**Kick-off: brushless digital steering servo, standard size**

Our customer makes components for 1/10 scale radio-controlled cars. Its racers strip gears in crashes and want a strong, quick steering servo that they can repair. The customer assembles on its own benches, with hand presses, soldering stations and screwdrivers. Plan for 10,000 a year.

**Performance at 8.4 V**
- 2.55 N m (26 kg cm) at stall for at least 1.5 s, and 600 degrees a second.
- 0.85 N m lasting, which covers a 4 kg pull on a 20 mm horn.
- 90 degrees each way from neutral. Running into the ends at full torque must do no harm.
- The 20 mm horn pulls sideways with 127 N at stall.
- Free play at the output: 0.5 degrees at most.
- Supply 4.8 to 8.4 V. The plug's contacts allow 5 A, so 42 W at most.

**Fit**
- The car has two separate mounts, 40.5 mm apart, in a bay 20.5 mm wide. They take the usual rubber grommets: 4.5 mm holes on 48 x 10 mm, open outward through 2.7 mm slots.
- From the mounting face there is 29 mm of room below and 19 mm above, shaft included. Below the mount at the lead end, 8 mm beyond the case is free.
- The output axis lies 10 mm from the case's middle, towards the lead.
- Horns have the standard 25-tooth spline, 5.9 mm over the teeth, and an M3 screw.
- The lead is at least 300 mm long, with a JR plug for three 0.64 mm pins at 2.54 mm.
- Mass: 90 g at most.

**Use**
- Grit, dust and damp; no water rating is claimed. Air up to 45 °C.
- A racer must reach the gears with an ordinary screwdriver and lift them out by hand.

**Cost**
- Aim for a works cost of 45 euros. Where a dearer part brings nothing that the racer feels, take the cheaper one.

Please come back with a layout, the load path worked through, and an honest list of what falls short.

---

**What 2.55 N m does inside a 20 mm case**

The bay allows a case 20 mm wide. With 1.3 mm walls the room inside is 17.4 mm, so the output wheel can have a pitch radius of about 8.2 mm. At stall its teeth carry 2.55 / 0.0082 = 311 N. The horn adds 127 N above the case. These two forces size the last mesh, the shaft and the bearings. The lasting load is a third of stall.

**The ratio has a narrow window**

A 15 x 15 mm brushless motor with 2,850 rpm a volt and 1.4 ohm fits upright in the room. At 8.4 V it would draw 6 A, so the controller limits it to 5 A, which gives 20 x 5/6 = 16.7 mN m. With a train efficiency estimated at 0.74, the torque needs a ratio of at least 2.55 / (0.0167 x 0.74) = 206. The speed allows at most 2,850 x 8.4 / 100 rpm = 239. I choose 218.

Three meshes would mean fewer parts. But the last mesh can give only 41/11 = 3.7 in this width, which leaves 58 for two others, or 7.6 each. Even with a 9-tooth pinion, that is a 69-tooth wheel, 20.7 mm across at module 0.3. It doesn't fit, so there are four meshes: 9:47, 15:41, 11:45 and 11:41.

**Two pins and a bridge**

A pin for each intermediate gear would put a third one at x = 17.2, while the case ends at 20. So the gears share two axes. The first and third lie on one at x = 0.4, and the second stands over the motor at x = 8.8.

The motor pinion then occupies the place where the second gear's lower bearing should be. A bridge on the deck arches over the pinion, with a window for the first wheel, and the second wheel is a bell that hangs round the bridge. One 4 mm hole through the bridge takes the second gear's bush above and the motor's pilot below, so both share one centre.

**Small teeth, solid pinions**

The first three meshes are module 0.3 and the last is 0.4. Over its 4 mm face the last mesh carries 311 / (4 x 0.4) = 194 N/mm² before the tooth form factor; module 0.3 would raise that by a third. I estimate its contact stress at about 2,060 MPa at stall and 1,190 MPa at the lasting load. That calls for 16MnCr5, case-hardened to 60 HRC.

The third pinion's root is 3.72 mm. A bore for a 2.5 mm pin would leave a 0.6 mm rim under teeth 0.9 mm deep, so the second and third pinions are cut in one piece with their 2.47 mm pins. The first pinion has more teeth and shift, keeps a 0.81 mm rim, and runs on the third one's pin.

The teeth of these three pinions continue as a stub, pressed into a toothed hole in the wheel. The gears are turned and hobbed. The first wheel stays at the hardness of 42CrMo4 bar: it meets only a brass motor pinion, and a 1 mm disc would warp in the quench.

The pins turn in four flanged phosphor-bronze bushes. Miniature ball bearings would cost more and bring nothing that the racer feels.

**An output shaft with a bearing inside its gear**

The lower 6 x 10 x 2.5 ball bearing sits inside the output gear, on a hollow post of the deck. It uses height that the gear needs anyway, and the position sensor's shaft passes up through the post. The upper bearing is in the top case, 9.1 mm higher.

The teeth push with 311 / cos 20° = 331 N in all. At stall the lower bearing takes about 235 N of that and 127 x 5.35 / 9.1 = 75 N from the horn when the two add up. That is 310 N, and the upper one sees much the same. Their static rating is about 218 N. Handbooks allow twice that, 436 N, as a steady load on a ball bearing that turns slowly and needn't run quietly, so these will do. Repeated stalls may still dent their races. The lasting load puts about 100 N on each.

The spline's V grooves are too fine for the hobs that cut the gears. The gear's blank is metal injection moulded with spline and sensor slot, then turned, hobbed, hardened and ground. At 10,000 a year this spares a special cutting step on every shaft.

A 2.5 mm hardened pin in the gear meets cradles in the top case at 95 degrees each way. The force is 2.55 / 0.0057 = 447 N. The recess under the bearing cuts into the cradles, so the pin bears on about 1.65 x 2.1 mm of aluminium, at 129 MPa. The pin's push alone puts 447 x 6.1 / 9.1 = 300 N on the upper bearing, and with the tooth force it is about 345 N, again over the rating but under 436 N. A fast run into the stop adds a blow, which this sum leaves out. The pin's hole lies 0.6 mm from a hardened tooth root, so the pin is a slip fit with retaining compound, and the ceiling keeps it captive.

A potentiometer reads the output directly. A magnetic sensor wouldn't wear, but costs more. The potentiometer's split tang springs into the slot without play.

**A case that carries heat**

At 5 A the winding makes 5² x 1.4 = 35 W. The controller therefore drops to 1.7 A after 2 s, which leaves 4 W and gives 0.86 N m if the train passes on 70%. A moulded plastic case would be cheaper, but would hold that heat in. Zinc would turn some 37 g of aluminium case into about 90 g, the whole allowance. So the three pieces are milled from 6061-T6 and anodised. Die-cast ones would still need every seat milled. Heat paste fills the gap between the motor and its 15.15 mm bore.

Each piece is milled from two sides, with the gear seats of each deck cut in one clamping. Four M2 x 25 screws from below hold the whole stack and reach 3.5 mm into the top case.

**Where the free play comes from**

The tooth clearances add up to 0.24 degrees at the output, most of it from the last mesh. Nickel on the output gear takes back some. The play of bushes and bearings counts too, so the bushes are sized to 2.48 mm after pressing, 0.01 mm over the pin. I estimate 0.41 degrees at the drawn sizes and 0.48 in the middle of the tolerances.

**Board and wires**

A four-layer board lies beside the motor with controller, gate drivers and bridge. Three phase wires and the Hall and potentiometer leads stay on the fixed case; no wire crosses a moving joint. A rubber grommet grips the lead in a notch of the case, and polyester film insulates the cover. An O-ring above the upper bearing keeps grit out.

**Assembly and repair**

The first gear slides under the bridge, and the motor comes up from below. The second gear, the output gear and the third gear follow from above. A tall spigot turns the top case true before the pins reach their bushes. Potentiometer, board, grommet and cover go in from below.

For a repair, four screws free the top case. Shaft and post are 5.99 mm in 6 mm bearings, so the third, output and second gears lift out by hand. The first then slides out sideways from under the bridge and rolls off the motor pinion. With the motor's two screws square across the case, a head would stand 0.4 mm in its way. So the motor is turned by 8 degrees, which leaves 0.25 mm free on the left, seen from the lead end. On the right the other head blocks the way.

**Check against the brief**

- Stall torque: to be tested. 16.7 mN m x 218 = 3.63 N m, so the train must pass on 70%. The 1.5 s is met by the 2 s setting.
- Speed: to be tested; 660 degrees a second before losses.
- Lasting 0.85 N m: missed in still air at 45 °C, by a rough sum. The controller cuts back further above 70 °C; shedding 4 W from some 65 cm² of case with 25 K takes 25 W/m²K, and still air gives 10 to 15. Cooling or a higher cut-back has to be worked out, then the temperature tested. The train must also pass on 69%.
- Travel: met, with 5 degrees to spare each way. Running into the ends at full torque: to be tested for impact on bearings and cradles. On paper both hold the steady push, the bearings with 345 N against 436 N, the cradles with 129 MPa against a yield of about 275. The blow has to be worked out from the rotor's inertia before release.
- 127 N at the horn: met on paper, 310 N on a bearing against the 436 N allowed. Dents after repeated stalls are to be tested for.
- Free play: missed, I expect, by about three trains in ten as first assembled. Output gears are therefore sorted by tooth thickness, and at final test these trains get the thickest that still turns freely; each 0.01 mm takes back 0.01 / 8.2 rad, or 0.07 degrees.
- Supply: met by the 5 A limit, 42 W. At 4.8 V the servo is clearly slower, at best 0.16 s for 60 degrees.
- Mounts and bay: met, 40 x 20 mm, holes on 48 x 10.
- Room: met, 26 mm below the mounting face and 16.7 above; the grommet stands out 5.5.
- Output axis, spline, M3 screw, lead and plug: met, 10 mm off the middle, 25 teeth 5.9 mm across, M3, about 325 mm of lead, three sockets at 2.54 mm.
- Mass: to be weighed; estimated at 75 to 78 g without the lead.
- Grit and damp: to be tested.
- Crash blows: not shown. The teeth are sized for stall only; the customer must name a crash torque, and the teeth's roots or an overload clutch, which the model lacks, be worked out for it.
- Bench assembly: all joints are pressed, soldered, plugged, screwed or glued; whether hand presses suffice is to be tried.
- Repair: missed for the motor pinion, which is pressed on the motor's shaft. The other four gears come out by hand once the four case screws are undone. Question to the customer, to be settled before release, as a no would change the deck: may a worn motor pinion take a new motor, soldered in? If not, a pinion that slips off its shaft and a way out past the bridge have to be worked out; the model has neither.
- Cost: not costed. Bronze bushes, the potentiometer and the moulded spline serve it.

design.py (build123d, millimetres) builds the pieces and their assembly, and ends with product, the parts list, where each made piece names the folder of its shop programs. Its other words: bodies: what moves as one, the first standing still; joins: how the copies of a body hold; joints: a tree, each at 0 in the pose drawn; stops: copies that meet at the end of a range; couples: gears, screws, belts and cables; cables: drawn only; order: each copy with the way it comes from, and how far; show: about six seconds of the product at work; stands: false if it is held, hung or bolted down; mounted: what a wall, door or bench holds; part_of: the larger machine; in_place: wound, tied or threaded where it sits; yearly: how many are made in a year; spec: the ratings, loads, sizes and flows of such a product; drives: what moves each axis; tools: tool points with their payload. Part 1 of 2:

FILE: design.py
"""Standard-size brushless steering servo, 26 kg cm, with a three-piece aluminium case and steel gears."""
import math
from collections import namedtuple

from build123d import *


# ---- Case. Its three pieces share one origin, the middle of the underside.
CASE_L, CASE_W, CASE_H = 40, 20, 37.5
CORNER_R = 2
COVER_H = 2.5  # joint of bottom cover and middle case
DECK_Z = 23.2  # joint of middle case and top case, level with the gear deck
TOP_CHAMFER = 1.5
EDGE_BREAK = 0.2
LEAD_IN = 0.3
BOSS_D, BOSS_H, BOSS_CHAMFER = 11.2, 0.9, 0.5
SHAFT_HOLE_D = 6.3

# ---- Mounting ears: standard servo pattern, 48 x 10, for rubber grommets with eyelets
EAR_SPAN, EAR_W, EAR_Z, EAR_T = 53.6, 18.4, 26, 2.3
EAR_BLEND_R, EAR_TIP_R, EAR_EDGE_R = 4, 2.2, 0.4
EAR_ROOT_R, EAR_BREAK = 0.3, 0.15
MOUNT_PITCH_X, MOUNT_PITCH_Y = 48, 10
MOUNT_D, MOUNT_SLOT_W = 4.5, 2.7

# ---- Case screws, M2 from below, with thread lock
SCREW_X, SCREW_Y = 17.6, 7.6
SCREW_D, SCREW_L, SCREW_HEAD_D, SCREW_HEAD_H = 2, 25, 3.5, 1.3  # JIS B 1111
SCREW_CLEAR_D = 2.2
SCREW_THREAD_L, SCREW_DRILL_D, SCREW_DRILL_L = 4.5, 1.6, 6
RELIEF_R, RELIEF_H = 2.1, 1.7
COVER_LEAN = 8  # its sides lean in toward the underside

# ---- The room inside all three case pieces, and the lips that locate them
ROOM_L, ROOM_W, ROOM_CORNER, ROOM_R = 37.4, 17.4, 5, 3.5
LIP_H, LIP_W, LIP_PLAY = 0.8, 0.8, 0.03
COVER_FLOOR = 1.2
PAD_T, PAD_GAP = 0.25, 0.3  # insulating film

# ---- Gear train, 218 : 1 in all. The shift is plus on the pinion and minus on the wheel; the backlash comes off the wheel's teeth.
Mesh = namedtuple("Mesh", "pinion wheel module shift backlash")
MESH_1 = Mesh(9, 47, 0.3, 0.35, 0.06)  # module 0.3 is the finest hob
MESH_2 = Mesh(15, 41, 0.3, 0.65, 0.05)  # the shift leaves a rim of 1.2 tooth depths round the pinion's bore
MESH_3 = Mesh(11, 45, 0.3, 0.4, 0.025)
MESH_4 = Mesh(11, 41, 0.4, 0.4, 0.02)  # the output gear's nickel takes some of this backlash
PRESSURE_ANGLE = 20
OUTPUT_X = -10
CENTRE_X = OUTPUT_X + (MESH_4.pinion + MESH_4.wheel) * MESH_4.module / 2
MOTOR_X = CENTRE_X + (MESH_1.pinion + MESH_1.wheel) * MESH_1.module / 2  # the second gear stands over the motor
TRAVEL, OVERTRAVEL = 90, 5  # each way from neutral, and on from there to the stops

# ---- Gear pins and their bushes
# The smallest reamer, 2, would leave too thin a rim in the second and third pinions; they are cut on their pins, which turn in the bushes
PIN_D, PIN_ROOT_R, PIN_NECK_R = 2.47, 0.4, 0.2  # ground; root radii at the full teeth and at the stub
PIN_OVERHANG = 0.2  # beyond each bush
GEAR_BORE_D = 2.52  # the first gear runs on the third pinion's pin; hardening and pressing take 0.01 of its play
BUSH_SEAT_D, BUSH_L, BUSH_BORE_D = 4, 1.6, 2.48  # pressed in on a sizing mandrel, which keeps the bore at H7; a close running fit, as its play adds to the backlash
BUSH_FLANGE_D, BUSH_FLANGE_T, SPOT_FACE_D = 5.4, 0.3, 5.6  # the upper flanges lie flush in the ceiling
REAM_STOCK, REAM_ROOM = 0.2, 0.5  # a blind seat is drilled this much smaller and deeper
BUSH_SEAT_L = BUSH_L + 0.2  # the reamer's lead lies beyond the bush
PRESS = 0.02  # interference on the diameter
SHIM_D, SHIM_OUTER, SHIM_T = 2.7, 5, 0.3  # one on each pin, chosen from 0.1 to 0.5 thick
GEAR_PLAY = 0.2  # end play; the shim sets it between 0.1 and this

# ---- Compound gears: each pinion's stub teeth are pressed into a toothed hole in its wheel
WHEEL_1_W, WHEEL_2_W, WHEEL_3_W = 1, 1.4, 2.2
PINION_1_L, PINION_2_L, PINION_3_L = 1.9, 3.1, 4.5  # full teeth
STUB_1_D, STUB_2_D, STUB_3_D = 5, 3.6, 4.9
STUB_CHAMFER = 0.15
SOCKET_ROOT_GAP = 0.1  # the stub is tight on its tips and bears on both flanks
SOCKET_MOUTH = 0.2  # the countersink, this much wider than the stub, meets the teeth's thin tips first and clocks them
WHEEL_GAP = 0.5  # between gears that pass over each other; 0.3 is left when the lower one floats up
HUB_D = 3.6  # on the first pinion, under the third
BELL_D, BELL_BORE_D, BELL_SHOULDER_H, BELL_HUB_D, BELL_H = 9, 7, 4.2, 6.4, 5.8
GEAR_1_Z = DECK_Z + BUSH_FLANGE_T
GEAR_2_Z = GEAR_1_Z + WHEEL_1_W + WHEEL_GAP
GEAR_3_Z = GEAR_1_Z + WHEEL_1_W + PINION_1_L + WHEEL_GAP
WHEEL_3_Z = GEAR_3_Z + PINION_3_L
CEILING_Z = WHEEL_3_Z + WHEEL_3_W + SHIM_T + GEAR_PLAY
TOP_BUSH_Z = CEILING_Z + BUSH_FLANGE_T

# ---- Deck: a bridge over the motor pinion, a channel for gear 1 and a post for the lower bearing
DECK_T = 3
BRIDGE_D, BRIDGE_H = 6.6, 3.8  # one reamed hole through it takes the bush above and the motor's pilot below
WINDOW_X, WINDOW_H = 7.8, GEAR_2_Z - DECK_Z  # the window through which gear 1 meets the motor pinion
CHANNEL_X0, CHANNEL_X1, CHANNEL_R = -7, 15.4, 0.5
POST_D, POST_BORE_D = 7, 4
BRIDGE_Z = DECK_Z + BRIDGE_H
BELL_DEPTH = BRIDGE_Z + BUSH_FLANGE_T + SHIM_T - GEAR_2_Z
STUB_2_L = BELL_H - BELL_DEPTH - 0.1  # short of the bell's thrust face
UNDER_DECK_Z = DECK_Z - DECK_T
PIN_TOP_Z = TOP_BUSH_Z + BUSH_L + PIN_OVERHANG
# How far each pin reaches from its pinion's shoulder: past the stub, and past the full teeth
PIN_2_ENDS = (GEAR_2_Z + BELL_H - (BRIDGE_Z - BUSH_L - PIN_OVERHANG), PIN_TOP_Z - GEAR_2_Z - BELL_H)
PIN_3_ENDS = (PIN_TOP_Z - WHEEL_3_Z, WHEEL_3_Z - (DECK_Z - BUSH_L - PIN_OVERHANG))

# ---- Output gear and its bearings, MR106 as usual in this size of servo: each bears 100 N at the lasting load, half its static rating
BEARING_BORE, BEARING_D, BEARING_W, BEARING_RING_D = 6, 10, 2.5, 7.2
BEARING_RELIEF_D, BEARING_RELIEF_H = 8.6, 0.2
BEARING_SEAT_D = 9.99  # N7: the outer rings are pressed into the output gear and the top case
JOURNAL_D = 5.99  # g6 on post and shaft: the gears come out by hand
END_PLAY = 0.1  # under the upper bearing, so that the case screws don't load the balls
OUTPUT_Z = GEAR_2_Z  # underside of the skirt, on the post's shoulder
SKIRT_D, SKIRT_H, OUTPUT_WHEEL_W = 12, 1.9, 4
SHOULDER_D, SHOULDER_R = 6.5, 0.4
# Standard 25T horn spline with straight flanks. No cutter here makes it, so the gear's blank is metal injection moulded with it
SPLINE_TEETH, SPLINE_D, SPLINE_ROOT_D, SPLINE_LAND = 25, 5.9, 5.3, 0.1
SPLINE_Z, SPLINE_TOP_Z, SPLINE_END_D, SPLINE_CHAMFER_H = 38.1, 42.7, 5, 0.8
HORN_SCREW_D, HORN_THREAD_L, HORN_DRILL_D, HORN_DRILL_L, HORN_SINK_D = 3, 5.5, 2.5, 7.5, 4.1  # M3 horn screw
KEY_SLOT_L, KEY_W, KEY_SLOT_H = 4.8, 1.5, 2.2  # for the potentiometer's tang
STOP_R, STOP_PIN_D, STOP_PIN_L, STOP_HOLE_D, STOP_HOLE_L = 5.7, 2.5, 5, 2.52, 2.3  # a slip fit, which spares the hardened tooth root beside it
O_RING_CORD, O_RING_SEAT_D, O_RING_SEAT_H = 0.8, 7.3, 0.9  # on the ground journal, squeezed 18%
OUTPUT_TOP_Z = OUTPUT_Z + SKIRT_H + OUTPUT_WHEEL_W
SHOULDER_Z = CEILING_Z - END_PLAY
SEAT_Z = CEILING_Z + BEARING_W
SEAL_Z = SEAT_Z + BEARING_RELIEF_H
ROOM_TOP_Z = OUTPUT_TOP_Z + END_PLAY + 0.3
STOP_TRACK_W, STOP_TRACK_SHORT, CRADLE_D, GEAR_RECESS_R = 3.4, 8, 2.6, 7.2  # in the top case; the track ends 8 degrees before each cradle
CRADLE_ANGLE = TRAVEL + OVERTRAVEL - math.degrees((CRADLE_D - STOP_PIN_D) / 2 / STOP_R)

# ---- Motor and potentiometer, both screwed to the deck with M1.6 and thread lock
MOTOR_D, MOTOR_L, MOTOR_BORE_D = 15, 15, 15.15  # heat paste fills the gap; the pilot alone centres the motor
MOTOR_SHAFT_D, MOTOR_BOSS_D, MOTOR_BOSS_H = 1, 3.99, 1  # the shaft's knurled end is drawn plain
MOTOR_SCREW_Y, MOTOR_THREAD_L = 5, 2.6
MOTOR_TURN = 8  # degrees, so that the first gear slides out past the screw head on the +y side
MOTOR_END_D, MOTOR_END_T, MOTOR_WALL = 14, 0.6, 3  # Hall board, and can with winding
MOTOR_PINION_L, MOTOR_PINION_BORE_D = 2.4, 0.95  # pressed on the shaft's knurl
MOTOR_PINION_Z = GEAR_1_Z + WHEEL_1_W + GEAR_PLAY - MOTOR_PINION_L
MOTOR_REAR_Z = UNDER_DECK_Z - MOTOR_L - MOTOR_END_T
POT_D, POT_H, POT_EAR_W, POT_EAR_T, POT_SCREW_Y = 10, 4.5, 3.4, 1.2, 6.8
POT_PILOT_D, POT_PILOT_H, POT_SHAFT_D = 3.95, 2.5, 3
POT_TANG_L, POT_TANG_W, POT_SLIT_W = 4, 1.6, 0.5  # two prongs, each sprung 0.05 in the gear's moulded slot, so that it has no play
POT_LUG_X, POT_LUG_PITCH, POT_LUG = 3.5, 2, (0.3, 0.9, 1.5)
SMALL_SCREW_D, SMALL_SCREW_L, SMALL_HEAD_D, SMALL_HEAD_H, SMALL_CLEAR_D = 1.6, 5, 3.2, 1.3, 1.8
SMALL_DRILL_D = 1.25

# ---- Board, screwed to a ledge beside the motor
BOARD_Z, BOARD_T, BOARD_GAP, BOARD_END_X, BOARD_MOTOR_GAP = 6.7, 1, 0.15, 3.6, 0.4
BOARD_SCREW_X, BOARD_SCREW_Y, BOARD_THREAD_L, BOARD_DRILL_L = 1.5, 6.6, 4.8, 6
LEDGE_W, WEB_X = 0.8, -0.3
LEDGE_Z = BOARD_Z + BOARD_T
LEAD_PAD_X, LEAD_PAD_PITCH = -14, 2.6
PHASE_PAD_X, PHASE_PAD_Y = -6.6, (-6.2, -3.2, -0.2)
SOCKET_PITCH, SOCKET_H = 0.8, 2.5  # keyed JST SUR sockets, with their plugs in
HALL_SOCKET, POT_SOCKET = (-7.2, 5.8), (-4, 5)  # under the board, and on top of it
# The potentiometer's lead lies in a loop, long enough to be plugged in with the board outside the case
SENSOR_WAY = [(-8.6, -4.2, 11.6), (-6, -7, 11.6), (-2.4, -5.6, 11.6), (-1.6, -1.5, 11.8), (-2.4, 2, 12.4)]

# ---- Grommet, lead and plug
WIRE_D, PHASE_WIRE_D, SIGNAL_WIRE_D = 1.4, 1.1, 0.4  # 22, 24 and 32 AWG
NOTCH_W, NOTCH_H = 5.6, 3.6
GROMMET_W, GROMMET_L, GROMMET_TIP_W, GROMMET_TIP_H, GROMMET_R = 7, 5.5, 5.8, 3, 0.9
GROMMET_FLANGE_T, GROMMET_SQUEEZE = 1, 0.2  # the notch squeezes the rubber 15 to 22% onto the lead
LEAD_Z = COVER_H + NOTCH_H / 2
PLUG_L, PLUG_W, PLUG_T, PLUG_BEVEL, PLUG_PITCH = 14, 7.8, 2.6, 0.5, 2.54  # JR servo plug
PLUG_COLLAR_L, PLUG_COLLAR = 5, 0.15
PLUG_MOUTH, PLUG_HOLE, PLUG_FRONT_T, PLUG_CAVITY = 1.6, 0.9, 0.8, 1.8
PLUG_WINDOW_X, PLUG_WINDOW = -5.5, (3, 1.4)  # latch windows
CONTACT_BOX_L, CONTACT_L, CONTACT_WALL = 5.5, 10.5, 0.2
PLUG_AT, PLUG_HEADING, PLUG_LEAN = (3.2, -44.4, 4.3), -21, 17
TIE_AT, TIE_HEADING, TIE_R, TIE_H = (-21.9, -37.7, 3.7), -42, 5.9, 3.3
TIE_TURNS, TIE_PITCH, TIE_SECTION = 2.6, 1.6, (1.2, 0.8)
# The lead's middle wire from the grommet through the hank: x, y, z, and how far the flat lead is rolled upright
LEAD_WAY = [
    (-29, 0.3, 4.5, 8), (-35, 1.5, 4.3, 35), (-42, 3.6, 3.7, 60), (-50, 4.5, 2.8, 80), (-56.5, 3, 2.3, 90), (-61, -2.5, 2.3, 90),
    (-61.5, -11, 2.3, 95), (-58, -20, 2.3, 95), (-51.3, -28.2, 2.3, 90), (-42, -34.8, 2.4, 90), (-32.5, -37.8, 2.8, 90),
    (-25.5, -40.3, 3.2, 90), (-20.5, -44.7, 2.9, 90), (-16, -50.3, 2.4, 90), (-11, -54, 2.3, 90), (-6.3, -52, 2.3, 90),
    (-6.2, -46.7, 2.3, 90), (-11, -41.6, 2.4, 90), (-17, -38.4, 2.9, 90), (-22.3, -34.8, 3.2, 90), (-27.2, -28.8, 2.9, 90),
    (-33, -21.3, 2.4, 90), (-38.7, -16.8, 2.3, 90), (-44, -17.8, 2.3, 90), (-44.8, -23.3, 2.3, 90), (-40.3, -29.7, 2.4, 90),
    (-32, -35, 2.8, 90), (-24.7, -39, 3.2, 90), (-19.4, -43.6, 2.9, 90), (-14.8, -49.2, 2.4, 90), (-10.9, -52.3, 2.3, 90),
    (-7.6, -51, 2.3, 90), (-7.6, -47.3, 2.3, 90), (-11.9, -42.9, 2.4, 90), (-17.8, -39.7, 2.9, 90), (-23.3, -36, 3.2, 90),
    (-28.4, -29.8, 2.9, 90), (-34.1, -22.4, 2.4, 90), (-39, -18.4, 2.3, 90), (-42.8, -19, 2.3, 90), (-43.2, -22.9, 2.3, 90),
    (-39.2, -28.5, 2.7, 85), (-31.5, -33, 4.3, 55), (-24, -36.4, 5.6, 20), (-17, -37.6, 5, 45),
]

ON_BASE = (Align.CENTER, Align.CENTER, Align.MIN)
UNDER = (Align.CENTER, Align.CENTER, Align.MAX)
SCREW_PLACES = [(sx * SCREW_X, sy * SCREW_Y) for sx, sy in ((1, 1), (-1, 1), (-1, -1), (1, -1))]
MOTOR_SCREW_PLACES = [(MOTOR_X + s * MOTOR_SCREW_Y * math.sin(math.radians(MOTOR_TURN)), s * MOTOR_SCREW_Y * math.cos(math.radians(MOTOR_TURN))) for s in (1, -1)]
POT_SCREW_PLACES = [(OUTPUT_X, s * POT_SCREW_Y) for s in (1, -1)]
BOARD_SCREW_PLACES = [(BOARD_SCREW_X, s * BOARD_SCREW_Y) for s in (1, -1)]
CRADLE_PLACES = [(OUTPUT_X - STOP_R * math.cos(math.radians(CRADLE_ANGLE)), s * STOP_R * math.sin(math.radians(CRADLE_ANGLE))) for s in (1, -1)]


def level(z):
    return Plane.XY.offset(z)


def polar(r, angle):
    return r * math.cos(angle), r * math.sin(angle)


def lead_in(d, way, size=LEAD_IN):
    """The chamfer at the mouth of a bore that runs up (way 1) or down (-1) from z = 0."""
    return Solid.make_cone(d / 2 + size, d / 2, size, Plane(origin=(0, 0, 0), x_dir=(1, 0, 0), z_dir=(0, 0, way)))


# ---- Outlines that the case pieces share
def case_outline():
    with BuildSketch() as outline:
        RectangleRounded(CASE_L, CASE_W, CORNER_R)
    return outline.sketch


def room_outline(inset=0):
    """The room in plan: its corners are cut off to leave metal round the case screws."""
    with BuildSketch() as room:
        Rectangle(ROOM_L - 2 * inset, ROOM_W - 2 * inset)
        chamfer(room.vertices(), ROOM_CORNER - inset * (2 - math.sqrt(2)))
        fillet(room.vertices(), ROOM_R - inset)
    return room.sketch


def ear_outline(slotted=True):
    """The top case in plan at the ears."""
    with BuildSketch() as ears:
        RectangleRounded(CASE_L, CASE_W, CORNER_R)
        RectangleRounded(EAR_SPAN, EAR_W, EAR_TIP_R)
        fillet([v for v in ears.vertices() if abs(v.X) < CASE_L / 2 and abs(v.Y) < CASE_W / 2 - 0.1], EAR_BLEND_R)
        if slotted:
            with GridLocations(MOUNT_PITCH_X, MOUNT_PITCH_Y, 2, 2):
                Circle(MOUNT_D / 2, mode=Mode.SUBTRACT)
            with GridLocations(EAR_SPAN, MOUNT_PITCH_Y, 2, 2):
                Rectangle(EAR_SPAN - MOUNT_PITCH_X, MOUNT_SLOT_W, mode=Mode.SUBTRACT)
            fillet([v for v in ears.vertices() if abs(abs(abs(v.Y) - MOUNT_PITCH_Y / 2) - MOUNT_SLOT_W / 2) < 0.01], EAR_EDGE_R)
    return ears.sketch


def stop_track_outline():
    """The stop pin sweeps this track; beyond each end a cradle of its own shape stops it."""
    reach = CRADLE_ANGLE - STOP_TRACK_SHORT
    with BuildSketch() as track:
        with BuildLine(mode=Mode.PRIVATE) as middle:
            CenterArc((OUTPUT_X, 0), STOP_R, 180 - reach, 2 * reach)
        SlotArc(middle.wire(), STOP_TRACK_W)
    return track.sketch


def gear_recess_outline():
    with BuildSketch() as recess:
        with Locations(((CENTRE_X + MOTOR_X) / 2, 0)):
            SlotCenterToCenter(MOTOR_X - CENTRE_X, 2 * GEAR_RECESS_R)
    return recess.sketch


def well_outline():
    """The well for the potentiometer and the board's tall parts."""
    with BuildSketch() as well:
        with Locations((LEDGE_W, 0)):
            add(room_outline())
        with Locations((WEB_X, 0)):
            Rectangle(CASE_L, CASE_W, align=(Align.MIN, Align.CENTER), mode=Mode.SUBTRACT)
        fillet(well.vertices().group_by(Axis.X)[-1], ROOM_R)
    return well.sketch


def spigot_outline():
    """The two ends of the deck that stand up into the top case: the output end's face, then the motor end's."""
    with BuildSketch() as spigots:
        add(room_outline(LIP_PLAY))
        with Locations((CHANNEL_X0, 0)):
            Rectangle(CHANNEL_X1 - CHANNEL_X0, CASE_W, align=(Align.MIN, Align.CENTER), mode=Mode.SUBTRACT)
        fillet([v for v in spigots.vertices() if min(abs(v.X - CHANNEL_X0), abs(v.X - CHANNEL_X1)) < 0.01], CHANNEL_R)
    return spigots.faces().sort_by(Axis.X)


def relief_outline():
    """The bottom cover's corners are cut away round the screw heads."""
    with BuildSketch() as reliefs:
        with GridLocations(2 * (SCREW_X + RELIEF_R), 2 * (SCREW_Y + RELIEF_R), 2, 2):
            RectangleRounded(4 * RELIEF_R, 4 * RELIEF_R, RELIEF_R)
    return reliefs.sketch


def board_outline():
    with BuildSketch() as outline:
        add(room_outline(BOARD_GAP))
        with Locations((BOARD_END_X, 0)):
            Rectangle(CASE_L, CASE_W, align=(Align.MIN, Align.CENTER), mode=Mode.SUBTRACT)
        with Locations((MOTOR_X, 0)):
            Circle(MOTOR_D / 2 + BOARD_MOTOR_GAP, mode=Mode.SUBTRACT)
    return outline.sketch


# ---- Case
def ears():
    """Both ears, with their upper edges broken and their roots blended into the end walls."""
    with BuildPart() as blend:
        with BuildSketch(level(EAR_Z)):
            Rectangle(EAR_SPAN, EAR_SPAN)
        extrude(amount=EAR_T)
        with BuildSketch(level(EAR_Z)):
            add(case_outline())
        extrude(amount=2 * EAR_T)
        fillet(blend.faces().filter_by(Plane.XY).sort_by(Axis.Z)[1].inner_wires()[0].edges(), EAR_ROOT_R)
        with BuildSketch(level(EAR_Z + EAR_T)):
            Rectangle(CASE_L + 2 * EAR_ROOT_R + EDGE_BREAK, EAR_W - 2 * EAR_BREAK)
        extrude(amount=EAR_T, mode=Mode.INTERSECT)
    with BuildPart() as plate:
        with BuildSketch(level(EAR_Z)):
            add(ear_outline())
        extrude(amount=EAR_T)
        chamfer(plate.edges().group_by(Axis.Z)[-1], EAR_BREAK)
        add(blend.part)
    return plate.part


def make_top_case():
    with BuildPart() as case:
        with BuildSketch(level(DECK_Z)):
            add(case_outline())
        extrude(amount=CASE_H - DECK_Z)
        chamfer(case.edges().group_by(Axis.Z)[-1], TOP_CHAMFER)
        add(ears())
        with Locations((OUTPUT_X, 0, CASE_H)):
            Cylinder(BOSS_D / 2, BOSS_H, align=ON_BASE)
        chamfer(case.edges().group_by(Axis.Z)[-1], BOSS_CHAMFER)
        # Gear room, with deeper recesses for the stop pin and the upper gears
        with BuildSketch(level(DECK_Z)):
            add(room_outline())
        extrude(amount=ROOM_TOP_Z - DECK_Z, mode=Mode.SUBTRACT)
        chamfer(case.faces().sort_by(Axis.Z)[0].inner_wires()[0].edges(), LEAD_IN)
        with BuildSketch(level(ROOM_TOP_Z)):
            add(stop_track_outline())
            with Locations(*CRADLE_PLACES):
                Circle(CRADLE_D / 2)
            with Locations((OUTPUT_X, 0)):
                Circle(BEARING_SEAT_D / 2 + LEAD_IN)
            add(gear_recess_outline())
        extrude(amount=CEILING_Z - ROOM_TOP_Z, mode=Mode.SUBTRACT)
        # Upper bearing, relief for its inner ring, O-ring seat and shaft hole
        with Locations((OUTPUT_X, 0, CEILING_Z)):
            Cylinder(BEARING_SEAT_D / 2, BEARING_W, align=ON_BASE, mode=Mode.SUBTRACT)
            add(lead_in(BEARING_SEAT_D, 1), mode=Mode.SUBTRACT)
            Cylinder(BEARING_RELIEF_D / 2, SEAL_Z - CEILING_Z, align=ON_BASE, mode=Mode.SUBTRACT)
            Cylinder(SHAFT_HOLE_D / 2, CASE_H, align=ON_BASE, mode=Mode.SUBTRACT)
        with Locations((OUTPUT_X, 0, SEAL_Z)):
            Cylinder(O_RING_SEAT_D / 2, O_RING_SEAT_H, align=ON_BASE, mode=Mode.SUBTRACT)
            add(lead_in(O_RING_SEAT_D, 1, EDGE_BREAK), mode=Mode.SUBTRACT)
        # Seats of the upper bushes
        with Locations((CENTRE_X, 0, TOP_BUSH_Z), (MOTOR_X, 0, TOP_BUSH_Z)):
            Cylinder(SPOT_FACE_D / 2, BUSH_FLANGE_T, align=UNDER, mode=Mode.SUBTRACT)
            Cylinder(BUSH_SEAT_D / 2, BUSH_SEAT_L, align=ON_BASE, mode=Mode.SUBTRACT)
            Cylinder((BUSH_SEAT_D - REAM_STOCK) / 2, BUSH_SEAT_L + REAM_ROOM, align=ON_BASE, mode=Mode.SUBTRACT)
            add(lead_in(BUSH_SEAT_D, 1), mode=Mode.SUBTRACT)
        with Locations(*[(x, y, DECK_Z) for x, y in SCREW_PLACES]):
            Cylinder(SCREW_D / 2, SCREW_THREAD_L, align=ON_BASE, mode=Mode.SUBTRACT)
            Cylinder(SCREW_DRILL_D / 2, SCREW_DRILL_L, align=ON_BASE, mode=Mode.SUBTRACT)
    return case.part


def make_middle_case():
    post_end, motor_end = spigot_outline()
    with BuildPart() as case:
        with BuildSketch(level(COVER_H)):
            add(case_outline())
        extrude(amount=DECK_Z - COVER_H)
        # The tall spigot clocks the top case before the pins reach their bushes
        with BuildSketch(level(DECK_Z)):
            add(motor_end)
        extrude(amount=BRIDGE_H)
        chamfer(case.edges().group_by(Axis.Z)[-1], LEAD_IN)
        # The low spigot, the post for the lower bearing and the bridge for the second gear
        with BuildSketch(level(DECK_Z)):
            add(post_end)
        extrude(amount=LIP_H)
        with BuildSketch(level(DECK_Z + LIP_H)):
            with Locations((OUTPUT_X, 0)):
                Circle(POST_D / 2)
            with Locations((CHANNEL_X0, 0)):
                Rectangle(POST_D, POST_D, align=(Align.MIN, Align.CENTER), mode=Mode.SUBTRACT)
        extrude(amount=OUTPUT_Z - DECK_Z - LIP_H)
        with Locations((OUTPUT_X, 0, OUTPUT_Z)):
            Cylinder(JOURNAL_D / 2, BEARING_W, align=ON_BASE)
        chamfer(case.edges().group_by(Axis.Z)[-1], LEAD_IN)
        with Locations((MOTOR_X, 0, DECK_Z)):
            Cylinder(BRIDGE_D / 2, BRIDGE_H, align=ON_BASE)
        with Locations((WINDOW_X, 0, DECK_Z)):
            Box(BRIDGE_D / 2, BRIDGE_D, WINDOW_H, align=(Align.MAX, Align.CENTER, Align.MIN), mode=Mode.SUBTRACT)
        # From below: the room for board and wires, the well, the motor's bore and the grommet's notch
        with BuildSketch(level(COVER_H)):
            add(room_outline())
        extrude(amount=LEDGE_Z - COVER_H, mode=Mode.SUBTRACT)
        chamfer(case.faces().sort_by(Axis.Z)[0].inner_wires()[0].edges(), LEAD_IN)
        with BuildSketch(level(LEDGE_Z)):
            add(well_outline())
            with Locations((MOTOR_X, 0)):
                Circle(MOTOR_BORE_D / 2)
        extrude(amount=UNDER_DECK_Z - LEDGE_Z, mode=Mode.SUBTRACT)
        with Locations((MOTOR_X, 0, LEDGE_Z)):
            add(lead_in(MOTOR_BORE_D, 1), mode=Mode.SUBTRACT)
        with Locations((-CASE_L / 2, 0, COVER_H)):
            Box(CASE_L - ROOM_L + 2 * LEAD_IN, NOTCH_W, NOTCH_H, align=ON_BASE, mode=Mode.SUBTRACT)
        # Seats and holes
        with Locations((CENTRE_X, 0, DECK_Z)):
            Cylinder(BUSH_SEAT_D / 2, BUSH_SEAT_L, align=UNDER, mode=Mode.SUBTRACT)
            Cylinder((BUSH_SEAT_D - REAM_STOCK) / 2, BUSH_SEAT_L + REAM_ROOM, align=UNDER, mode=Mode.SUBTRACT)
        with Locations((CENTRE_X, 0, DECK_Z), (MOTOR_X, 0, BRIDGE_Z)):
            add(lead_in(BUSH_SEAT_D, -1), mode=Mode.SUBTRACT)
        for x, bore in ((OUTPUT_X, POST_BORE_D), (MOTOR_X, BUSH_SEAT_D)):
            with Locations((x, 0, UNDER_DECK_Z)):
                Cylinder(bore / 2, CASE_H, align=ON_BASE, mode=Mode.SUBTRACT)
                add(lead_in(bore, 1), mode=Mode.SUBTRACT)
        with Locations(*[(x, y, LEDGE_Z) for x, y in BOARD_SCREW_PLACES]):
            Cylinder(SMALL_SCREW_D / 2, BOARD_THREAD_L, align=ON_BASE, mode=Mode.SUBTRACT)
            Cylinder(SMALL_DRILL_D / 2, BOARD_DRILL_L, align=ON_BASE, mode=Mode.SUBTRACT)
        with BuildSketch(level(COVER_H)):
            with Locations(*SCREW_PLACES):
                Circle(SCREW_CLEAR_D / 2)
            with Locations(*MOTOR_SCREW_PLACES):
                Circle(SMALL_CLEAR_D / 2)
            with Locations(*POT_SCREW_PLACES):
                Circle(SMALL_SCREW_D / 2)
        extrude(amount=CASE_H, mode=Mode.SUBTRACT)
    return case.part


def make_bottom_cover():
    with BuildPart() as cover:
        with BuildSketch(level(COVER_H)):
            add(case_outline())
        extrude(amount=-COVER_H, taper=COVER_LEAN)
        chamfer(cover.edges().group_by(Axis.Z)[0], EDGE_BREAK)
        with BuildSketch():
            add(relief_outline())
        extrude(amount=RELIEF_H, mode=Mode.SUBTRACT)
        # The lip is open for the grommet's flange at both ends, so that the cover fits either way round
        with BuildSketch(level(COVER_H)):
            add(room_outline(LIP_PLAY))
            with GridLocations(ROOM_L, 0, 2, 1):
                Rectangle(4 * LIP_W, GROMMET_W + 2 * LEAD_IN, mode=Mode.SUBTRACT)
        extrude(amount=LIP_H)
        with BuildSketch(level(COVER_FLOOR)):
            add(room_outline(LIP_W))
        extrude(amount=COVER_H + LIP_H, mode=Mode.SUBTRACT)
        with BuildSketch():
            with Locations(*SCREW_PLACES):
                Circle(SCREW_CLEAR_D / 2)
        extrude(amount=COVER_H, mode=Mode.SUBTRACT)
    return cover.part


def make_insulating_pad():
    with BuildPart() as pad:
        with BuildSketch():
            add(room_outline(LIP_W + PAD_GAP))
        extrude(amount=PAD_T)
    return pad.part


# ---- Gears
Gear = namedtuple("Gear", "teeth module shift backlash")


def pinion_of(mesh):
    return Gear(mesh.pinion, mesh.module, mesh.shift, 0)


def wheel_of(mesh):
    return Gear(mesh.wheel, mesh.module, -mesh.shift, mesh.backlash)


def tip_d(gear):
    return gear.module * (gear.teeth + 2 + 2 * gear.shift)


def root_d(gear):
    return gear.module * (gear.teeth - 2.5 + 2 * gear.shift)


def half_tooth(r, gear):
    """Half the angle that an involute tooth spans at radius r."""
    pressure = math.radians(PRESSURE_ANGLE)
    roll = math.acos(min(gear.module * gear.teeth / 2 * math.cos(pressure) / r, 1))
    thickness = math.pi / 2 + 2 * gear.shift * math.tan(pressure) - gear.backlash / gear.module
    return thickness / gear.teeth + (math.tan(pressure) - pressure) - (math.tan(roll) - roll)


def gear_outline(gear):
    """Spur teeth, the first one along +x."""
    root, tip, pitch = root_d(gear) / 2, tip_d(gear) / 2, 2 * math.pi / gear.teeth
    flank = [(r, half_tooth(r, gear)) for r in (root, (root + tip) / 2, tip)]
    with BuildSketch() as outline:
        with BuildLine():
            for at in (k * pitch for k in range(gear.teeth)):
                rising = [polar(r, at - half) for r, half in flank]
                falling = [polar(r, at + half) for r, half in reversed(flank)]
                ThreePointArc(rising)
                ThreePointArc(rising[-1], polar(tip, at), falling[0])
                ThreePointArc(falling)
                ThreePointArc(falling[-1], polar(root, at + pitch / 2), polar(root, at + pitch - flank[0][1]))
        make_face()
    return outline.sketch


def socket_corners(mesh, stub_d):
    """The toothed hole that takes a pinion's stub teeth."""
    gear = pinion_of(mesh)
    inner, outer = root_d(gear) / 2 + SOCKET_ROOT_GAP, stub_d / 2
    half = max(r * half_tooth(r, gear) for r in (inner, (inner + outer) / 2, outer))
    sides = [(inner, -half), (outer, -half), (outer, 0), (outer, half), (inner, half)]
    return [polar(r, 2 * math.pi * k / gear.teeth + math.asin(side / r)) for k in range(gear.teeth) for r, side in sides]


def socket(mesh, stub_d, depth):
    """What a wheel loses to the toothed hole, whose countersunk mouth lies at z = depth."""
    core = root_d(pinion_of(mesh))
    with BuildPart() as hole:
        with BuildSketch():
            Polygon(*socket_corners(mesh, stub_d), align=None)
        extrude(amount=depth)
        with Locations((0, 0, depth)):
            add(lead_in(core, -1, (stub_d + SOCKET_MOUTH - core) / 2))
    return hole.part


def pinion(mesh, length, stub_d, stub_l):
    """The shoulder lies at z = 0: full teeth above it, stub teeth below."""
    with BuildPart() as gear:
        with Locations((0, 0, -stub_l)):
            Cylinder((stub_d + PRESS) / 2, stub_l, align=ON_BASE)
        chamfer(gear.edges().group_by(Axis.Z)[0], STUB_CHAMFER)
        Cylinder(tip_d(pinion_of(mesh)), length, align=ON_BASE)
        with BuildSketch(level(-stub_l)):
            add(gear_outline(pinion_of(mesh)))
        extrude(amount=stub_l + length, mode=Mode.INTERSECT)
    return gear.part


def pinion_on_pin(mesh, length, stub_d, stub_l, ends):
    """A pinion in one piece with its pin, which reaches ends[0] below the shoulder and ends[1] above it."""
    with BuildPart() as gear:
        with Locations((0, 0, -ends[0])):
            Cylinder(PIN_D / 2, sum(ends), align=ON_BASE)
        chamfer(gear.edges().filter_by(GeomType.CIRCLE), LEAD_IN)
        with Locations((0, 0, -stub_l)):
            Cylinder(tip_d(pinion_of(mesh)), stub_l + length, align=ON_BASE)
        for z, radius in ((-stub_l, PIN_NECK_R), (length, PIN_ROOT_R)):
            fillet(gear.edges().filter_by(GeomType.CIRCLE).filter_by_position(Axis.Z, z - 0.01, z + 0.01).sort_by(SortBy.RADIUS)[0], radius)
        with Locations((0, 0, -stub_l)):
            Cylinder(2 * tip_d(pinion_of(mesh)), stub_l + length, align=ON_BASE, mode=Mode.SUBTRACT)
        add(pinion(mesh, length, stub_d, stub_l))
    return gear.part


def flat_wheel(mesh, width, next_mesh, stub_d):
    with BuildPart() as wheel:
        with BuildSketch():
            add(gear_outline(wheel_of(mesh)))
        extrude(amount=width)
        add(socket(next_mesh, stub_d, width), mode=Mode.SUBTRACT)
    return wheel.part


def make_motor_pinion():
    with BuildPart() as gear:
        with BuildSketch():
            add(gear_outline(pinion_of(MESH_1)))
            Circle(MOTOR_PINION_BORE_D / 2, mode=Mode.SUBTRACT)
        extrude(amount=MOTOR_PINION_L)
        add(lead_in(MOTOR_PINION_BORE_D, 1, EDGE_BREAK), mode=Mode.SUBTRACT)
    return gear.part


def make_first_wheel():
    return flat_wheel(MESH_1, WHEEL_1_W, MESH_2, STUB_1_D)


def make_first_pinion():
    with BuildPart() as gear:
        add(pinion(MESH_2, PINION_1_L, STUB_1_D, WHEEL_1_W))
        Cylinder(HUB_D / 2, PINION_1_L + WHEEL_GAP, align=ON_BASE)
        with Locations((0, 0, PINION_1_L + WHEEL_GAP)):
            CounterSinkHole(GEAR_BORE_D / 2, GEAR_BORE_D / 2 + LEAD_IN, counter_sink_angle=90)
    return gear.part


def make_second_wheel():
    """A bell, whose toothed rim hangs down round the bridge."""
    with BuildPart() as wheel:
        with BuildSketch():
            add(gear_outline(wheel_of(MESH_2)))
        extrude(amount=WHEEL_2_W)
        Cylinder(BELL_D / 2, BELL_SHOULDER_H, align=ON_BASE)
        Cylinder(BELL_HUB_D / 2, BELL_H, align=ON_BASE)
        Cylinder(BELL_BORE_D / 2, BELL_DEPTH, align=ON_BASE, mode=Mode.SUBTRACT)
        add(socket(MESH_3, STUB_2_D, BELL_H), mode=Mode.SUBTRACT)
    return wheel.part


def make_second_pinion():
    return pinion_on_pin(MESH_3, PINION_2_L, STUB_2_D, STUB_2_L, PIN_2_ENDS)


def make_third_wheel():
    return flat_wheel(MESH_3, WHEEL_3_W, MESH_4, STUB_3_D)


def make_third_pinion():
    return pinion_on_pin(MESH_4, PINION_3_L, STUB_3_D, WHEEL_3_W, PIN_3_ENDS)


def spline_corners():
    """V teeth, with a land at tip and root."""
    pitch = 2 * math.pi / SPLINE_TEETH
    tooth = [(SPLINE_ROOT_D, 0, -1), (SPLINE_ROOT_D, 0, 1), (SPLINE_D, 0.5, -1), (SPLINE_D, 0.5, 1)]
    return [polar(d / 2, (k + at) * pitch + side * SPLINE_LAND / d) for k in range(SPLINE_TEETH) for d, at, side in tooth]


def spline():
    """The shaft's splined end, at its height over the skirt's underside; the grooves run out on the journal's lead-in."""
    top, length = SPLINE_TOP_Z - OUTPUT_Z, SPLINE_TOP_Z - SPLINE_Z + LEAD_IN
    with BuildPart() as end:
        with Locations((0, 0, top)):
            Cone(SPLINE_END_D / 2 + (SPLINE_D - SPLINE_END_D) / 2 * length / SPLINE_CHAMFER_H, SPLINE_END_D / 2, length, align=UNDER)
        with BuildSketch(level(top)):
            Polygon(*spline_corners(), align=None)
        extrude(amount=-length, mode=Mode.INTERSECT)
    return end.part


def bearing_recess(seat_d):
    """The output gear's hollow: the lower bearing's seat, a relief for its inner ring, and the potentiometer's slot, with their lead-ins."""
    key_z = BEARING_W + BEARING_RELIEF_H
    with BuildPart() as recess:
        Cylinder(seat_d / 2, BEARING_W, align=ON_BASE)
        add(lead_in(seat_d, 1))
        Cylinder(BEARING_RELIEF_D / 2, key_z, align=ON_BASE)
        with BuildSketch(level(key_z)):
            SlotOverall(KEY_SLOT_L, KEY_W, rotation=90)
        extrude(amount=KEY_SLOT_H)
        chamfer(recess.faces().filter_by(Plane.XY).sort_by(Axis.Z)[-2].inner_wires()[0].edges(), LEAD_IN)
    return recess.part


def make_output_gear():
    """Wheel, shaft and spline in one piece; z = 0 is the underside of its skirt."""
    wheel_top, shoulder, spline_z, top = (z - OUTPUT_Z for z in (OUTPUT_TOP_Z, SHOULDER_Z, SPLINE_Z, SPLINE_TOP_Z))
    with BuildPart() as gear:
        with BuildSketch(level(SKIRT_H)):
            add(gear_outline(wheel_of(MESH_4)))
        extrude(amount=OUTPUT_WHEEL_W)
        Cylinder(SHOULDER_D / 2, shoulder, align=ON_BASE)
        fillet(gear.faces().filter_by(Plane.XY).sort_by(Axis.Z)[-2].inner_wires()[0].edges(), SHOULDER_R)
        Cylinder(SKIRT_D / 2, SKIRT_H, align=ON_BASE)
        Cylinder(JOURNAL_D / 2, spline_z, align=ON_BASE)
        chamfer(gear.edges().group_by(Axis.Z)[-1], LEAD_IN)
        add(spline())
        add(bearing_recess(BEARING_SEAT_D), mode=Mode.SUBTRACT)
        with Locations((-STOP_R, 0, wheel_top)):
            CounterSinkHole(STOP_HOLE_D / 2, STOP_HOLE_D / 2 + EDGE_BREAK, STOP_HOLE_L, 90)
            Cylinder((STOP_PIN_D - REAM_STOCK) / 2, STOP_HOLE_L + REAM_ROOM, align=UNDER, mode=Mode.SUBTRACT)
        with Locations((0, 0, top)):
            CounterSinkHole(HORN_SCREW_D / 2, HORN_SINK_D / 2, HORN_THREAD_L, 90)
            Hole(HORN_DRILL_D / 2, HORN_DRILL_L)
    return gear.part


def make_pin_bush():
    """The flange lies above z = 0 and takes the gear's end thrust; the pin enters on that side."""
    with BuildPart() as bush:
        Cylinder((BUSH_SEAT_D + PRESS) / 2, BUSH_L, align=UNDER)
        chamfer(bush.edges().group_by(Axis.Z)[0], STUB_CHAMFER)
        Cylinder(BUSH_FLANGE_D / 2, BUSH_FLANGE_T, align=ON_BASE)
        with Locations((0, 0, BUSH_FLANGE_T)):
            CounterSinkHole(BUSH_BORE_D / 2, BUSH_BORE_D / 2 + LEAD_IN, counter_sink_angle=90)
    return bush.part


# ---- Board and grommet
def make_control_board():
    with BuildPart() as board:
        with BuildSketch():
            add(board_outline())
            with Locations(*BOARD_SCREW_PLACES):
                Circle(SMALL_CLEAR_D / 2, mode=Mode.SUBTRACT)
        extrude(amount=BOARD_T)
    return board.part


def make_grommet():
    """x = 0 is the case's outer face; the lead runs along x."""
    wall, height = (CASE_L - ROOM_L) / 2, NOTCH_H + 2 * GROMMET_SQUEEZE
    with BuildPart() as grommet:
        with BuildSketch(Plane.YZ):
            RectangleRounded(GROMMET_W, height, GROMMET_R)
        with BuildSketch(Plane.YZ.offset(-GROMMET_L)):
            RectangleRounded(GROMMET_TIP_W, GROMMET_TIP_H, GROMMET_R)
        loft()
        with BuildSketch(Plane.YZ):
            Rectangle(NOTCH_W + 2 * GROMMET_SQUEEZE, height)
        extrude(amount=wall)
        with BuildSketch(Plane.YZ.offset(wall)):
            Rectangle(GROMMET_W, height)
        extrude(amount=GROMMET_FLANGE_T)
        with BuildSketch(Plane.YZ):
            SlotOverall(3 * WIRE_D, WIRE_D)
        extrude(amount=GROMMET_L, both=True, mode=Mode.SUBTRACT)
    return grommet.part


# ---- Bought parts
def make_stop_pin():
    with BuildPart() as pin:
        Cylinder(STOP_PIN_D / 2, STOP_PIN_L, align=ON_BASE)
        chamfer(pin.edges().filter_by(GeomType.CIRCLE), EDGE_BREAK)
    return pin.part


def ring(inside, outside, height):
    with BuildPart() as part:
        with BuildSketch():
            Circle(outside / 2)
            Circle(inside / 2, mode=Mode.SUBTRACT)
        extrude(amount=height)
    return part.part


def make_bearing_inner_ring():
    return ring(BEARING_BORE, BEARING_RING_D, BEARING_W)


def make_bearing_outer_ring():
    # The balls and their cage are one ring that stands back from the faces
    with BuildPart() as outer:
        add(ring(BEARING_RELIEF_D, BEARING_D, BEARING_W))
        chamfer(outer.edges().filter_by(GeomType.CIRCLE).group_by(SortBy.RADIUS)[-1], STUB_CHAMFER)
        with Locations((0, 0, LEAD_IN)):
            add(ring(BEARING_RING_D + 2 * LIP_PLAY, BEARING_RELIEF_D, BEARING_W - 2 * LEAD_IN))
    return outer.part


def make_thrust_shim():
    return ring(SHIM_D, SHIM_OUTER, SHIM_T)


def make_o_ring():
    with BuildPart() as seal:
        Torus((BEARING_BORE + O_RING_CORD) / 2, O_RING_CORD / 2)
    return seal.part


def pan_screw(d, length, head_d, head_h):
    """A pan head screw with its cross recess."""
    with BuildPart() as screw:
        Cylinder(head_d / 2, head_h, align=ON_BASE)
        fillet(screw.edges().group_by(Axis.Z)[-1], head_h / 2)
        Cylinder(d / 2, length, align=UNDER)
        chamfer(screw.edges().group_by(Axis.Z)[0], d / 8)
        with BuildSketch(level(head_h)):
            Rectangle(d, d / 4)
            Rectangle(d / 4, d)
        extrude(amount=-head_h / 2, mode=Mode.SUBTRACT)
    return screw.part


def make_case_screw():
    return pan_screw(SCREW_D, SCREW_L, SCREW_HEAD_D, SCREW_HEAD_H)


def make_deck_screw():
    return pan_screw(SMALL_SCREW_D, SMALL_SCREW_L, SMALL_HEAD_D, SMALL_HEAD_H)


def make_motor_stator():
    """Can, winding, end bells and Hall board; z = 0 is the mounting face."""
    with BuildPart() as stator:
        Cylinder(MOTOR_D / 2, MOTOR_L, align=UNDER)
        chamfer(stator.edges().filter_by(GeomType.CIRCLE), LEAD_IN)
        Cylinder(MOTOR_BOSS_D / 2, MOTOR_BOSS_H, align=ON_BASE)
        chamfer(stator.edges().group_by(Axis.Z)[-1], STUB_CHAMFER)
        Cylinder(MOTOR_END_D / 2, MOTOR_L + MOTOR_END_T, align=UNDER)
        with Locations((0, 0, -MOTOR_L / 2)):
            Cylinder(MOTOR_D / 2 - MOTOR_WALL, MOTOR_L - 2 * MOTOR_WALL, mode=Mode.SUBTRACT)
        with Locations((0, 0, MOTOR_BOSS_H)):
            Cylinder(MOTOR_SHAFT_D / 2 + LIP_PLAY / 2, MOTOR_L, align=UNDER, mode=Mode.SUBTRACT)
        with GridLocations(0, 2 * MOTOR_SCREW_Y, 1, 2):
            Cylinder(SMALL_SCREW_D / 2, MOTOR_THREAD_L, align=UNDER, mode=Mode.SUBTRACT)
    return stator.part


def make_motor_rotor():
    with BuildPart() as rotor:
        Cylinder(MOTOR_SHAFT_D / 2, MOTOR_L - 1, align=UNDER)
        Cylinder(MOTOR_SHAFT_D / 2, MOTOR_PINION_Z + MOTOR_PINION_L - UNDER_DECK_Z, align=ON_BASE)
        with Locations((0, 0, -MOTOR_L / 2)):
            Cylinder(MOTOR_D / 2 - MOTOR_WALL - LEAD_IN, MOTOR_L - 2 * MOTOR_WALL - END_PLAY)
    return rotor.part

def make_potentiometer_body():
    """z = 0 is the mounting face."""
    with BuildPart() as body:
        Cylinder(POT_D / 2, POT_H, align=UNDER)
        with BuildSketch():
            SlotCenterToCenter(2 * POT_SCREW_Y, POT_EAR_W, rotation=90)
            with GridLocations(0, 2 * POT_SCREW_Y, 1, 2):
                Circle(SMALL_CLEAR_D / 2, mode=Mode.SUBTRACT)
        extrude(amount=-POT_EAR_T)
        Cylinder(POT_PILOT_D / 2, POT_PILOT_H, align=ON_BASE)
        Cylinder(POT_SHAFT_D / 2 + LIP_PLAY / 2, 2 * POT_PILOT_H, mode=Mode.SUBTRACT)
        with Locations(*[(POT_LUG_X, k * POT_LUG_PITCH, -POT_H) for k in (-1, 0, 1)]):
            Box(*POT_LUG, align=UNDER)
    return body.part


def make_potentiometer_shaft():
    top = OUTPUT_Z + BEARING_W + BEARING_RELIEF_H + KEY_SLOT_H - EDGE_BREAK - UNDER_DECK_Z
    with BuildPart() as shaft:
        with Locations((0, 0, top)):
            Cylinder(POT_SHAFT_D / 2, top + POT_PILOT_H, align=UNDER)
            with GridLocations(POT_TANG_W + POT_SHAFT_D, 0, 2, 1):
                Box(POT_SHAFT_D, POT_SHAFT_D, POT_TANG_L, align=UNDER, mode=Mode.SUBTRACT)
        chamfer(shaft.edges().group_by(Axis.Z)[-1].filter_by(Axis.Y), LEAD_IN)
        with Locations((0, 0, top)):
            Box(POT_SLIT_W, 2 * POT_SHAFT_D, POT_TANG_L, align=UNDER, mode=Mode.SUBTRACT)
    return shaft.part


def make_plug_housing():
    """x = 0 is the mating face; the three sockets lie along z."""
    with BuildPart() as housing:
        with BuildSketch(Plane.YZ) as section:
            Rectangle(PLUG_T, PLUG_W)
            chamfer(section.vertices().group_by(Axis.X)[0], PLUG_BEVEL)
        extrude(amount=-PLUG_L)
        chamfer(housing.edges().group_by(Axis.X)[-1], EDGE_BREAK)
        with BuildSketch(Plane.YZ.offset(-PLUG_L)):
            RectangleRounded(PLUG_T + 2 * PLUG_COLLAR, PLUG_W + 2 * PLUG_COLLAR, EDGE_BREAK)
        extrude(amount=PLUG_COLLAR_L)
        for start, size, depth, taper in ((0, PLUG_MOUTH, LEAD_IN, 45), (0, PLUG_HOLE, PLUG_L, 0), (-PLUG_FRONT_T, PLUG_CAVITY, PLUG_L, 0)):
            with BuildSketch(Plane.YZ.offset(start)):
                with GridLocations(0, PLUG_PITCH, 1, 3):
                    Rectangle(size, size)
            extrude(amount=-depth, taper=taper, mode=Mode.SUBTRACT)
        with Locations(*[(PLUG_WINDOW_X, PLUG_T / 2, k * PLUG_PITCH) for k in (-1, 0, 1)]):
            Box(PLUG_WINDOW[0], PLUG_T / 2, PLUG_WINDOW[1], mode=Mode.SUBTRACT)
    return housing.part


def make_plug_contact():
    """A spring box for a 0.64 square pin, and a crimp barrel behind it."""
    with BuildPart() as contact:
        with BuildSketch(Plane.YZ):
            Rectangle(PLUG_CAVITY, PLUG_CAVITY)
            Rectangle(PLUG_HOLE, PLUG_HOLE, mode=Mode.SUBTRACT)
        extrude(amount=-CONTACT_BOX_L)
        with BuildSketch(Plane.YZ.offset(-CONTACT_BOX_L)):
            Circle(PLUG_CAVITY / 2 - CONTACT_WALL / 4)
            Circle(PLUG_HOLE / 2, mode=Mode.SUBTRACT)
        extrude(amount=CONTACT_BOX_L - CONTACT_L)
    return contact.part


def make_packing_tie():
    """Wound round the hank, which lies along x."""
    steps = round(12 * TIE_TURNS)
    turns = [TIE_TURNS * k / steps for k in range(steps + 1)]
    with BuildPart() as tie:
        with BuildLine() as coil:
            Spline([((TIE_TURNS / 2 - t) * TIE_PITCH, -TIE_R * math.cos(2 * math.pi * (t - 0.1)), TIE_H * math.sin(2 * math.pi * (t - 0.1))) for t in turns])
        with BuildSketch(Plane(coil.line @ 0, x_dir=(1, 0, 0), z_dir=(0, (coil.line % 0).Y, (coil.line % 0).Z))):
            RectangleRounded(*TIE_SECTION, LEAD_IN)
        sweep(is_frenet=True)
    return tie.part


# ---- Places
def meshed(phase, teeth, other_teeth, way):
    """The angle of a gear that meshes with one at phase, and lies in direction way from it."""
    return (way + 180 + 180 / other_teeth - (phase - way) * teeth / other_teeth) % (360 / other_teeth)


PHASE_3 = meshed(0, MESH_4.wheel, MESH_4.pinion, 0)
PHASE_2 = meshed(PHASE_3, MESH_3.wheel, MESH_3.pinion, 0)
PHASE_1 = meshed(PHASE_2, MESH_2.wheel, MESH_2.pinion, 180)
PHASE_MOTOR = meshed(PHASE_1, MESH_1.wheel, MESH_1.pinion, 0)
FLIP = Rot(180, 0, 0)
PLUG_PLACE = Pos(PLUG_AT) * Rot(0, 0, PLUG_HEADING) * Rot(PLUG_LEAN, 0, 0)


# ---- Wires
def wire(d, finish, points, start=None, end=None):
    """A wire on the case through these points, leaving along start and arriving along end."""
    points = [Vector(p) for p in points]
    ways = [(b - p).normalized() + (p - a).normalized() for a, p, b in zip(points, points[1:], points[2:])]
    ways = [Vector(start or points[1] - points[0]), *ways, Vector(end or points[-1] - points[-2])]
    return {"d": d, "finish": finish, "through": [["case", [round(v, 2) for v in p], [round(v, 3) for v in way.normalized()]] for p, way in zip(points, ways)]}


def lead_wire(k):
    """k: -1, 0, 1 for signal, plus and ground; from the board's pad to the plug's contact."""
    wall = -CASE_L / 2
    points = [(LEAD_PAD_X, k * LEAD_PAD_PITCH, BOARD_Z - WIRE_D / 2)]
    points += [(x, k * WIRE_D, LEAD_Z) for x in (GROMMET_FLANGE_T - ROOM_L / 2, wall, wall - GROMMET_L)]
    for before, (x, y, z, roll), after in zip([points[-1], *LEAD_WAY], LEAD_WAY, [*LEAD_WAY[1:], PLUG_AT]):
        right = Vector(after[1] - before[1], before[0] - after[0], 0).normalized()
        points.append(Vector(x, y, z) + (right * math.cos(math.radians(roll)) - Vector(0, 0, math.sin(math.radians(roll)))) * k * WIRE_D)
    points += [(PLUG_PLACE * Pos(x, 0, -k * PLUG_PITCH)).position for x in (-PLUG_L, -PLUG_FRONT_T - CONTACT_L)]
    return wire(WIRE_D, "black plastic", points)


def phase_wire(finish, y):
    """From the motor's rear end, under the low switches, to a pad under the board."""
    z = MOTOR_REAR_Z - PHASE_WIRE_D / 2
    return wire(PHASE_WIRE_D, finish, [(MOTOR_X - 2, 0.8 * y, z), (PHASE_PAD_X + 4, y, z), (PHASE_PAD_X, y, BOARD_Z - PHASE_WIRE_D / 2)])


def hall_wire(finish, k):
    """k: -2 to 2; from the Hall board on the motor's rear end to its plug under the board."""
    (x, y), z, aside = HALL_SOCKET, BOARD_Z - SOCKET_H, k * SIGNAL_WIRE_D
    points = [(MOTOR_X - 2, 3.5 + 2 * aside, MOTOR_REAR_Z - SIGNAL_WIRE_D / 2), (MOTOR_X - 7, 4 + aside, z - 1), (x + 4, y + aside, z - 1.8), (x + k * SOCKET_PITCH, y, z)]
    return wire(SIGNAL_WIRE_D, finish, points, (-1, 0, -0.1), (0, 0, 1))


def sensor_wire(finish, k):
    """k: -1, 0, 1; from the potentiometer's lug round the loop to its plug on the board."""
    lug = (OUTPUT_X + POT_LUG_X, k * POT_LUG_PITCH, UNDER_DECK_Z - POT_H - POT_LUG[2])
    plug = (POT_SOCKET[0] + k * SOCKET_PITCH, POT_SOCKET[1], LEDGE_Z + SOCKET_H)
    return wire(SIGNAL_WIRE_D, finish, [lug, *[(x, y, z - k * SIGNAL_WIRE_D) for x, y, z in SENSOR_WAY], plug], (-0.5, -0.5, -1), (0, 0, -1))


if __name__ == "__main__":
    bush, inner_ring, outer_ring = make_pin_bush(), make_bearing_inner_ring(), make_bearing_outer_ring()
    case_screw, deck_screw, shim, contact = make_case_screw(), make_deck_screw(), make_thrust_shim(), make_plug_contact()
    assembly = Compound(children=[
        make_top_case(),  # Top case-1
        make_middle_case(),  # Middle case-1
        make_bottom_cover(),  # Bottom cover-1
        Pos(0, 0, COVER_FLOOR) * make_insulating_pad(),  # Insulating pad-1
        *[Pos(x, y, RELIEF_H) * FLIP * case_screw for x, y in SCREW_PLACES],  # Case screw
        Pos(CENTRE_X, 0, DECK_Z) * bush,  # Pin bush-1
        Pos(MOTOR_X, 0, BRIDGE_Z) * bush,  # Pin bush-2
        *[Pos(x, 0, TOP_BUSH_Z) * FLIP * bush for x in (CENTRE_X, MOTOR_X)],  # Pin bush
        Pos(MOTOR_X, 0, UNDER_DECK_Z) * Rot(0, 0, -MOTOR_TURN) * make_motor_stator(),  # Motor stator-1
        Pos(MOTOR_X, 0, UNDER_DECK_Z) * make_motor_rotor(),  # Motor rotor-1
        Pos(MOTOR_X, 0, MOTOR_PINION_Z) * Rot(0, 0, PHASE_MOTOR) * make_motor_pinion(),  # Motor pinion-1
        *[Pos(x, y, DECK_Z) * deck_screw for x, y in MOTOR_SCREW_PLACES],  # Deck screw
        Pos(CENTRE_X, 0, GEAR_1_Z) * Rot(0, 0, PHASE_1) * make_first_wheel(),  # First wheel-1
        Pos(CENTRE_X, 0, GEAR_1_Z + WHEEL_1_W) * Rot(0, 0, PHASE_1) * make_first_pinion(),  # First pinion-1
        Pos(MOTOR_X, 0, GEAR_2_Z) * Rot(0, 0, PHASE_2) * make_second_wheel(),  # Second wheel-1
        Pos(MOTOR_X, 0, GEAR_2_Z + BELL_H) * Rot(0, 0, PHASE_2) * make_second_pinion(),  # Second pinion-1
        Pos(CENTRE_X, 0, WHEEL_3_Z + WHEEL_3_W) * shim,  # Thrust shim-1
        Pos(MOTOR_X, 0, BRIDGE_Z + BUSH_FLANGE_T) * shim,  # Thrust shim-2
        Pos(CENTRE_X, 0, WHEEL_3_Z + WHEEL_3_W) * Rot(0, 0, PHASE_3) * FLIP * make_third_wheel(),  # Third wheel-1
        Pos(CENTRE_X, 0, WHEEL_3_Z) * Rot(0, 0, PHASE_3) * FLIP * make_third_pinion(),  # Third pinion-1
        Pos(OUTPUT_X, 0, OUTPUT_Z) * make_output_gear(),  # Output gear-1
        Pos(OUTPUT_X - STOP_R, 0, OUTPUT_TOP_Z - STOP_HOLE_L) * make_stop_pin(),  # Stop pin-1
        *[Pos(OUTPUT_X, 0, z) * inner_ring for z in (OUTPUT_Z, CEILING_Z)],  # Bearing inner ring
        *[Pos(OUTPUT_X, 0, z) * outer_ring for z in (OUTPUT_Z, CEILING_Z)],  # Bearing outer ring
        Pos(OUTPUT_X, 0, SEAL_Z + O_RING_CORD / 2) * make_o_ring(),  # O-ring-1
        Pos(OUTPUT_X, 0, UNDER_DECK_Z) * make_potentiometer_body(),  # Potentiometer body-1
        Pos(OUTPUT_X, 0, UNDER_DECK_Z) * make_potentiometer_shaft(),  # Potentiometer shaft-1
        *[Pos(x, y, UNDER_DECK_Z - POT_EAR_T) * FLIP * deck_screw for x, y in POT_SCREW_PLACES],  # Deck screw
        Pos(0, 0, BOARD_Z) * make_control_board(),  # Control board-1
        *[Pos(x, y, BOARD_Z) * FLIP * deck_screw for x, y in BOARD_SCREW_PLACES],  # Deck screw
        Pos(-CASE_L / 2, 0, LEAD_Z) * make_grommet(),  # Grommet-1
        PLUG_PLACE * make_plug_housing(),  # Plug housing-1
        *[PLUG_PLACE * Pos(-PLUG_FRONT_T, 0, k * PLUG_PITCH) * contact for k in (-1, 0, 1)],  # Plug contact
        Pos(TIE_AT) * Rot(0, 0, TIE_HEADING) * make_packing_tie(),  # Packing tie-1
    ])

ALLOY, GEAR_STEEL, BAR_STEEL, BRONZE = "aluminium 6061-T6", "case-hardening steel 16MnCr5", "alloy steel 42CrMo4", "phosphor bronze"
MOTOR = "brushless inrunner motor 15 x 15 with Hall sensors on a JST SUR plug, pilot 4 g6, knurled shaft 1, 8.4 V, 2850 KV, 1.4 ohm, 20 mN m and 6 A at stall"
POTENTIOMETER = "servo potentiometer 10 mm, 5k linear, 220 deg, acetal shaft with a slit tang, lead of 30 with a JST SUR plug"
BEARING = "ball bearing MR106, 6 x 10 x 2.5"
PLUG = "JR servo plug, 3 crimp sockets at 2.54, 5 A peak"
UP, DOWN = [0, 0, 1], [0, 0, -1]
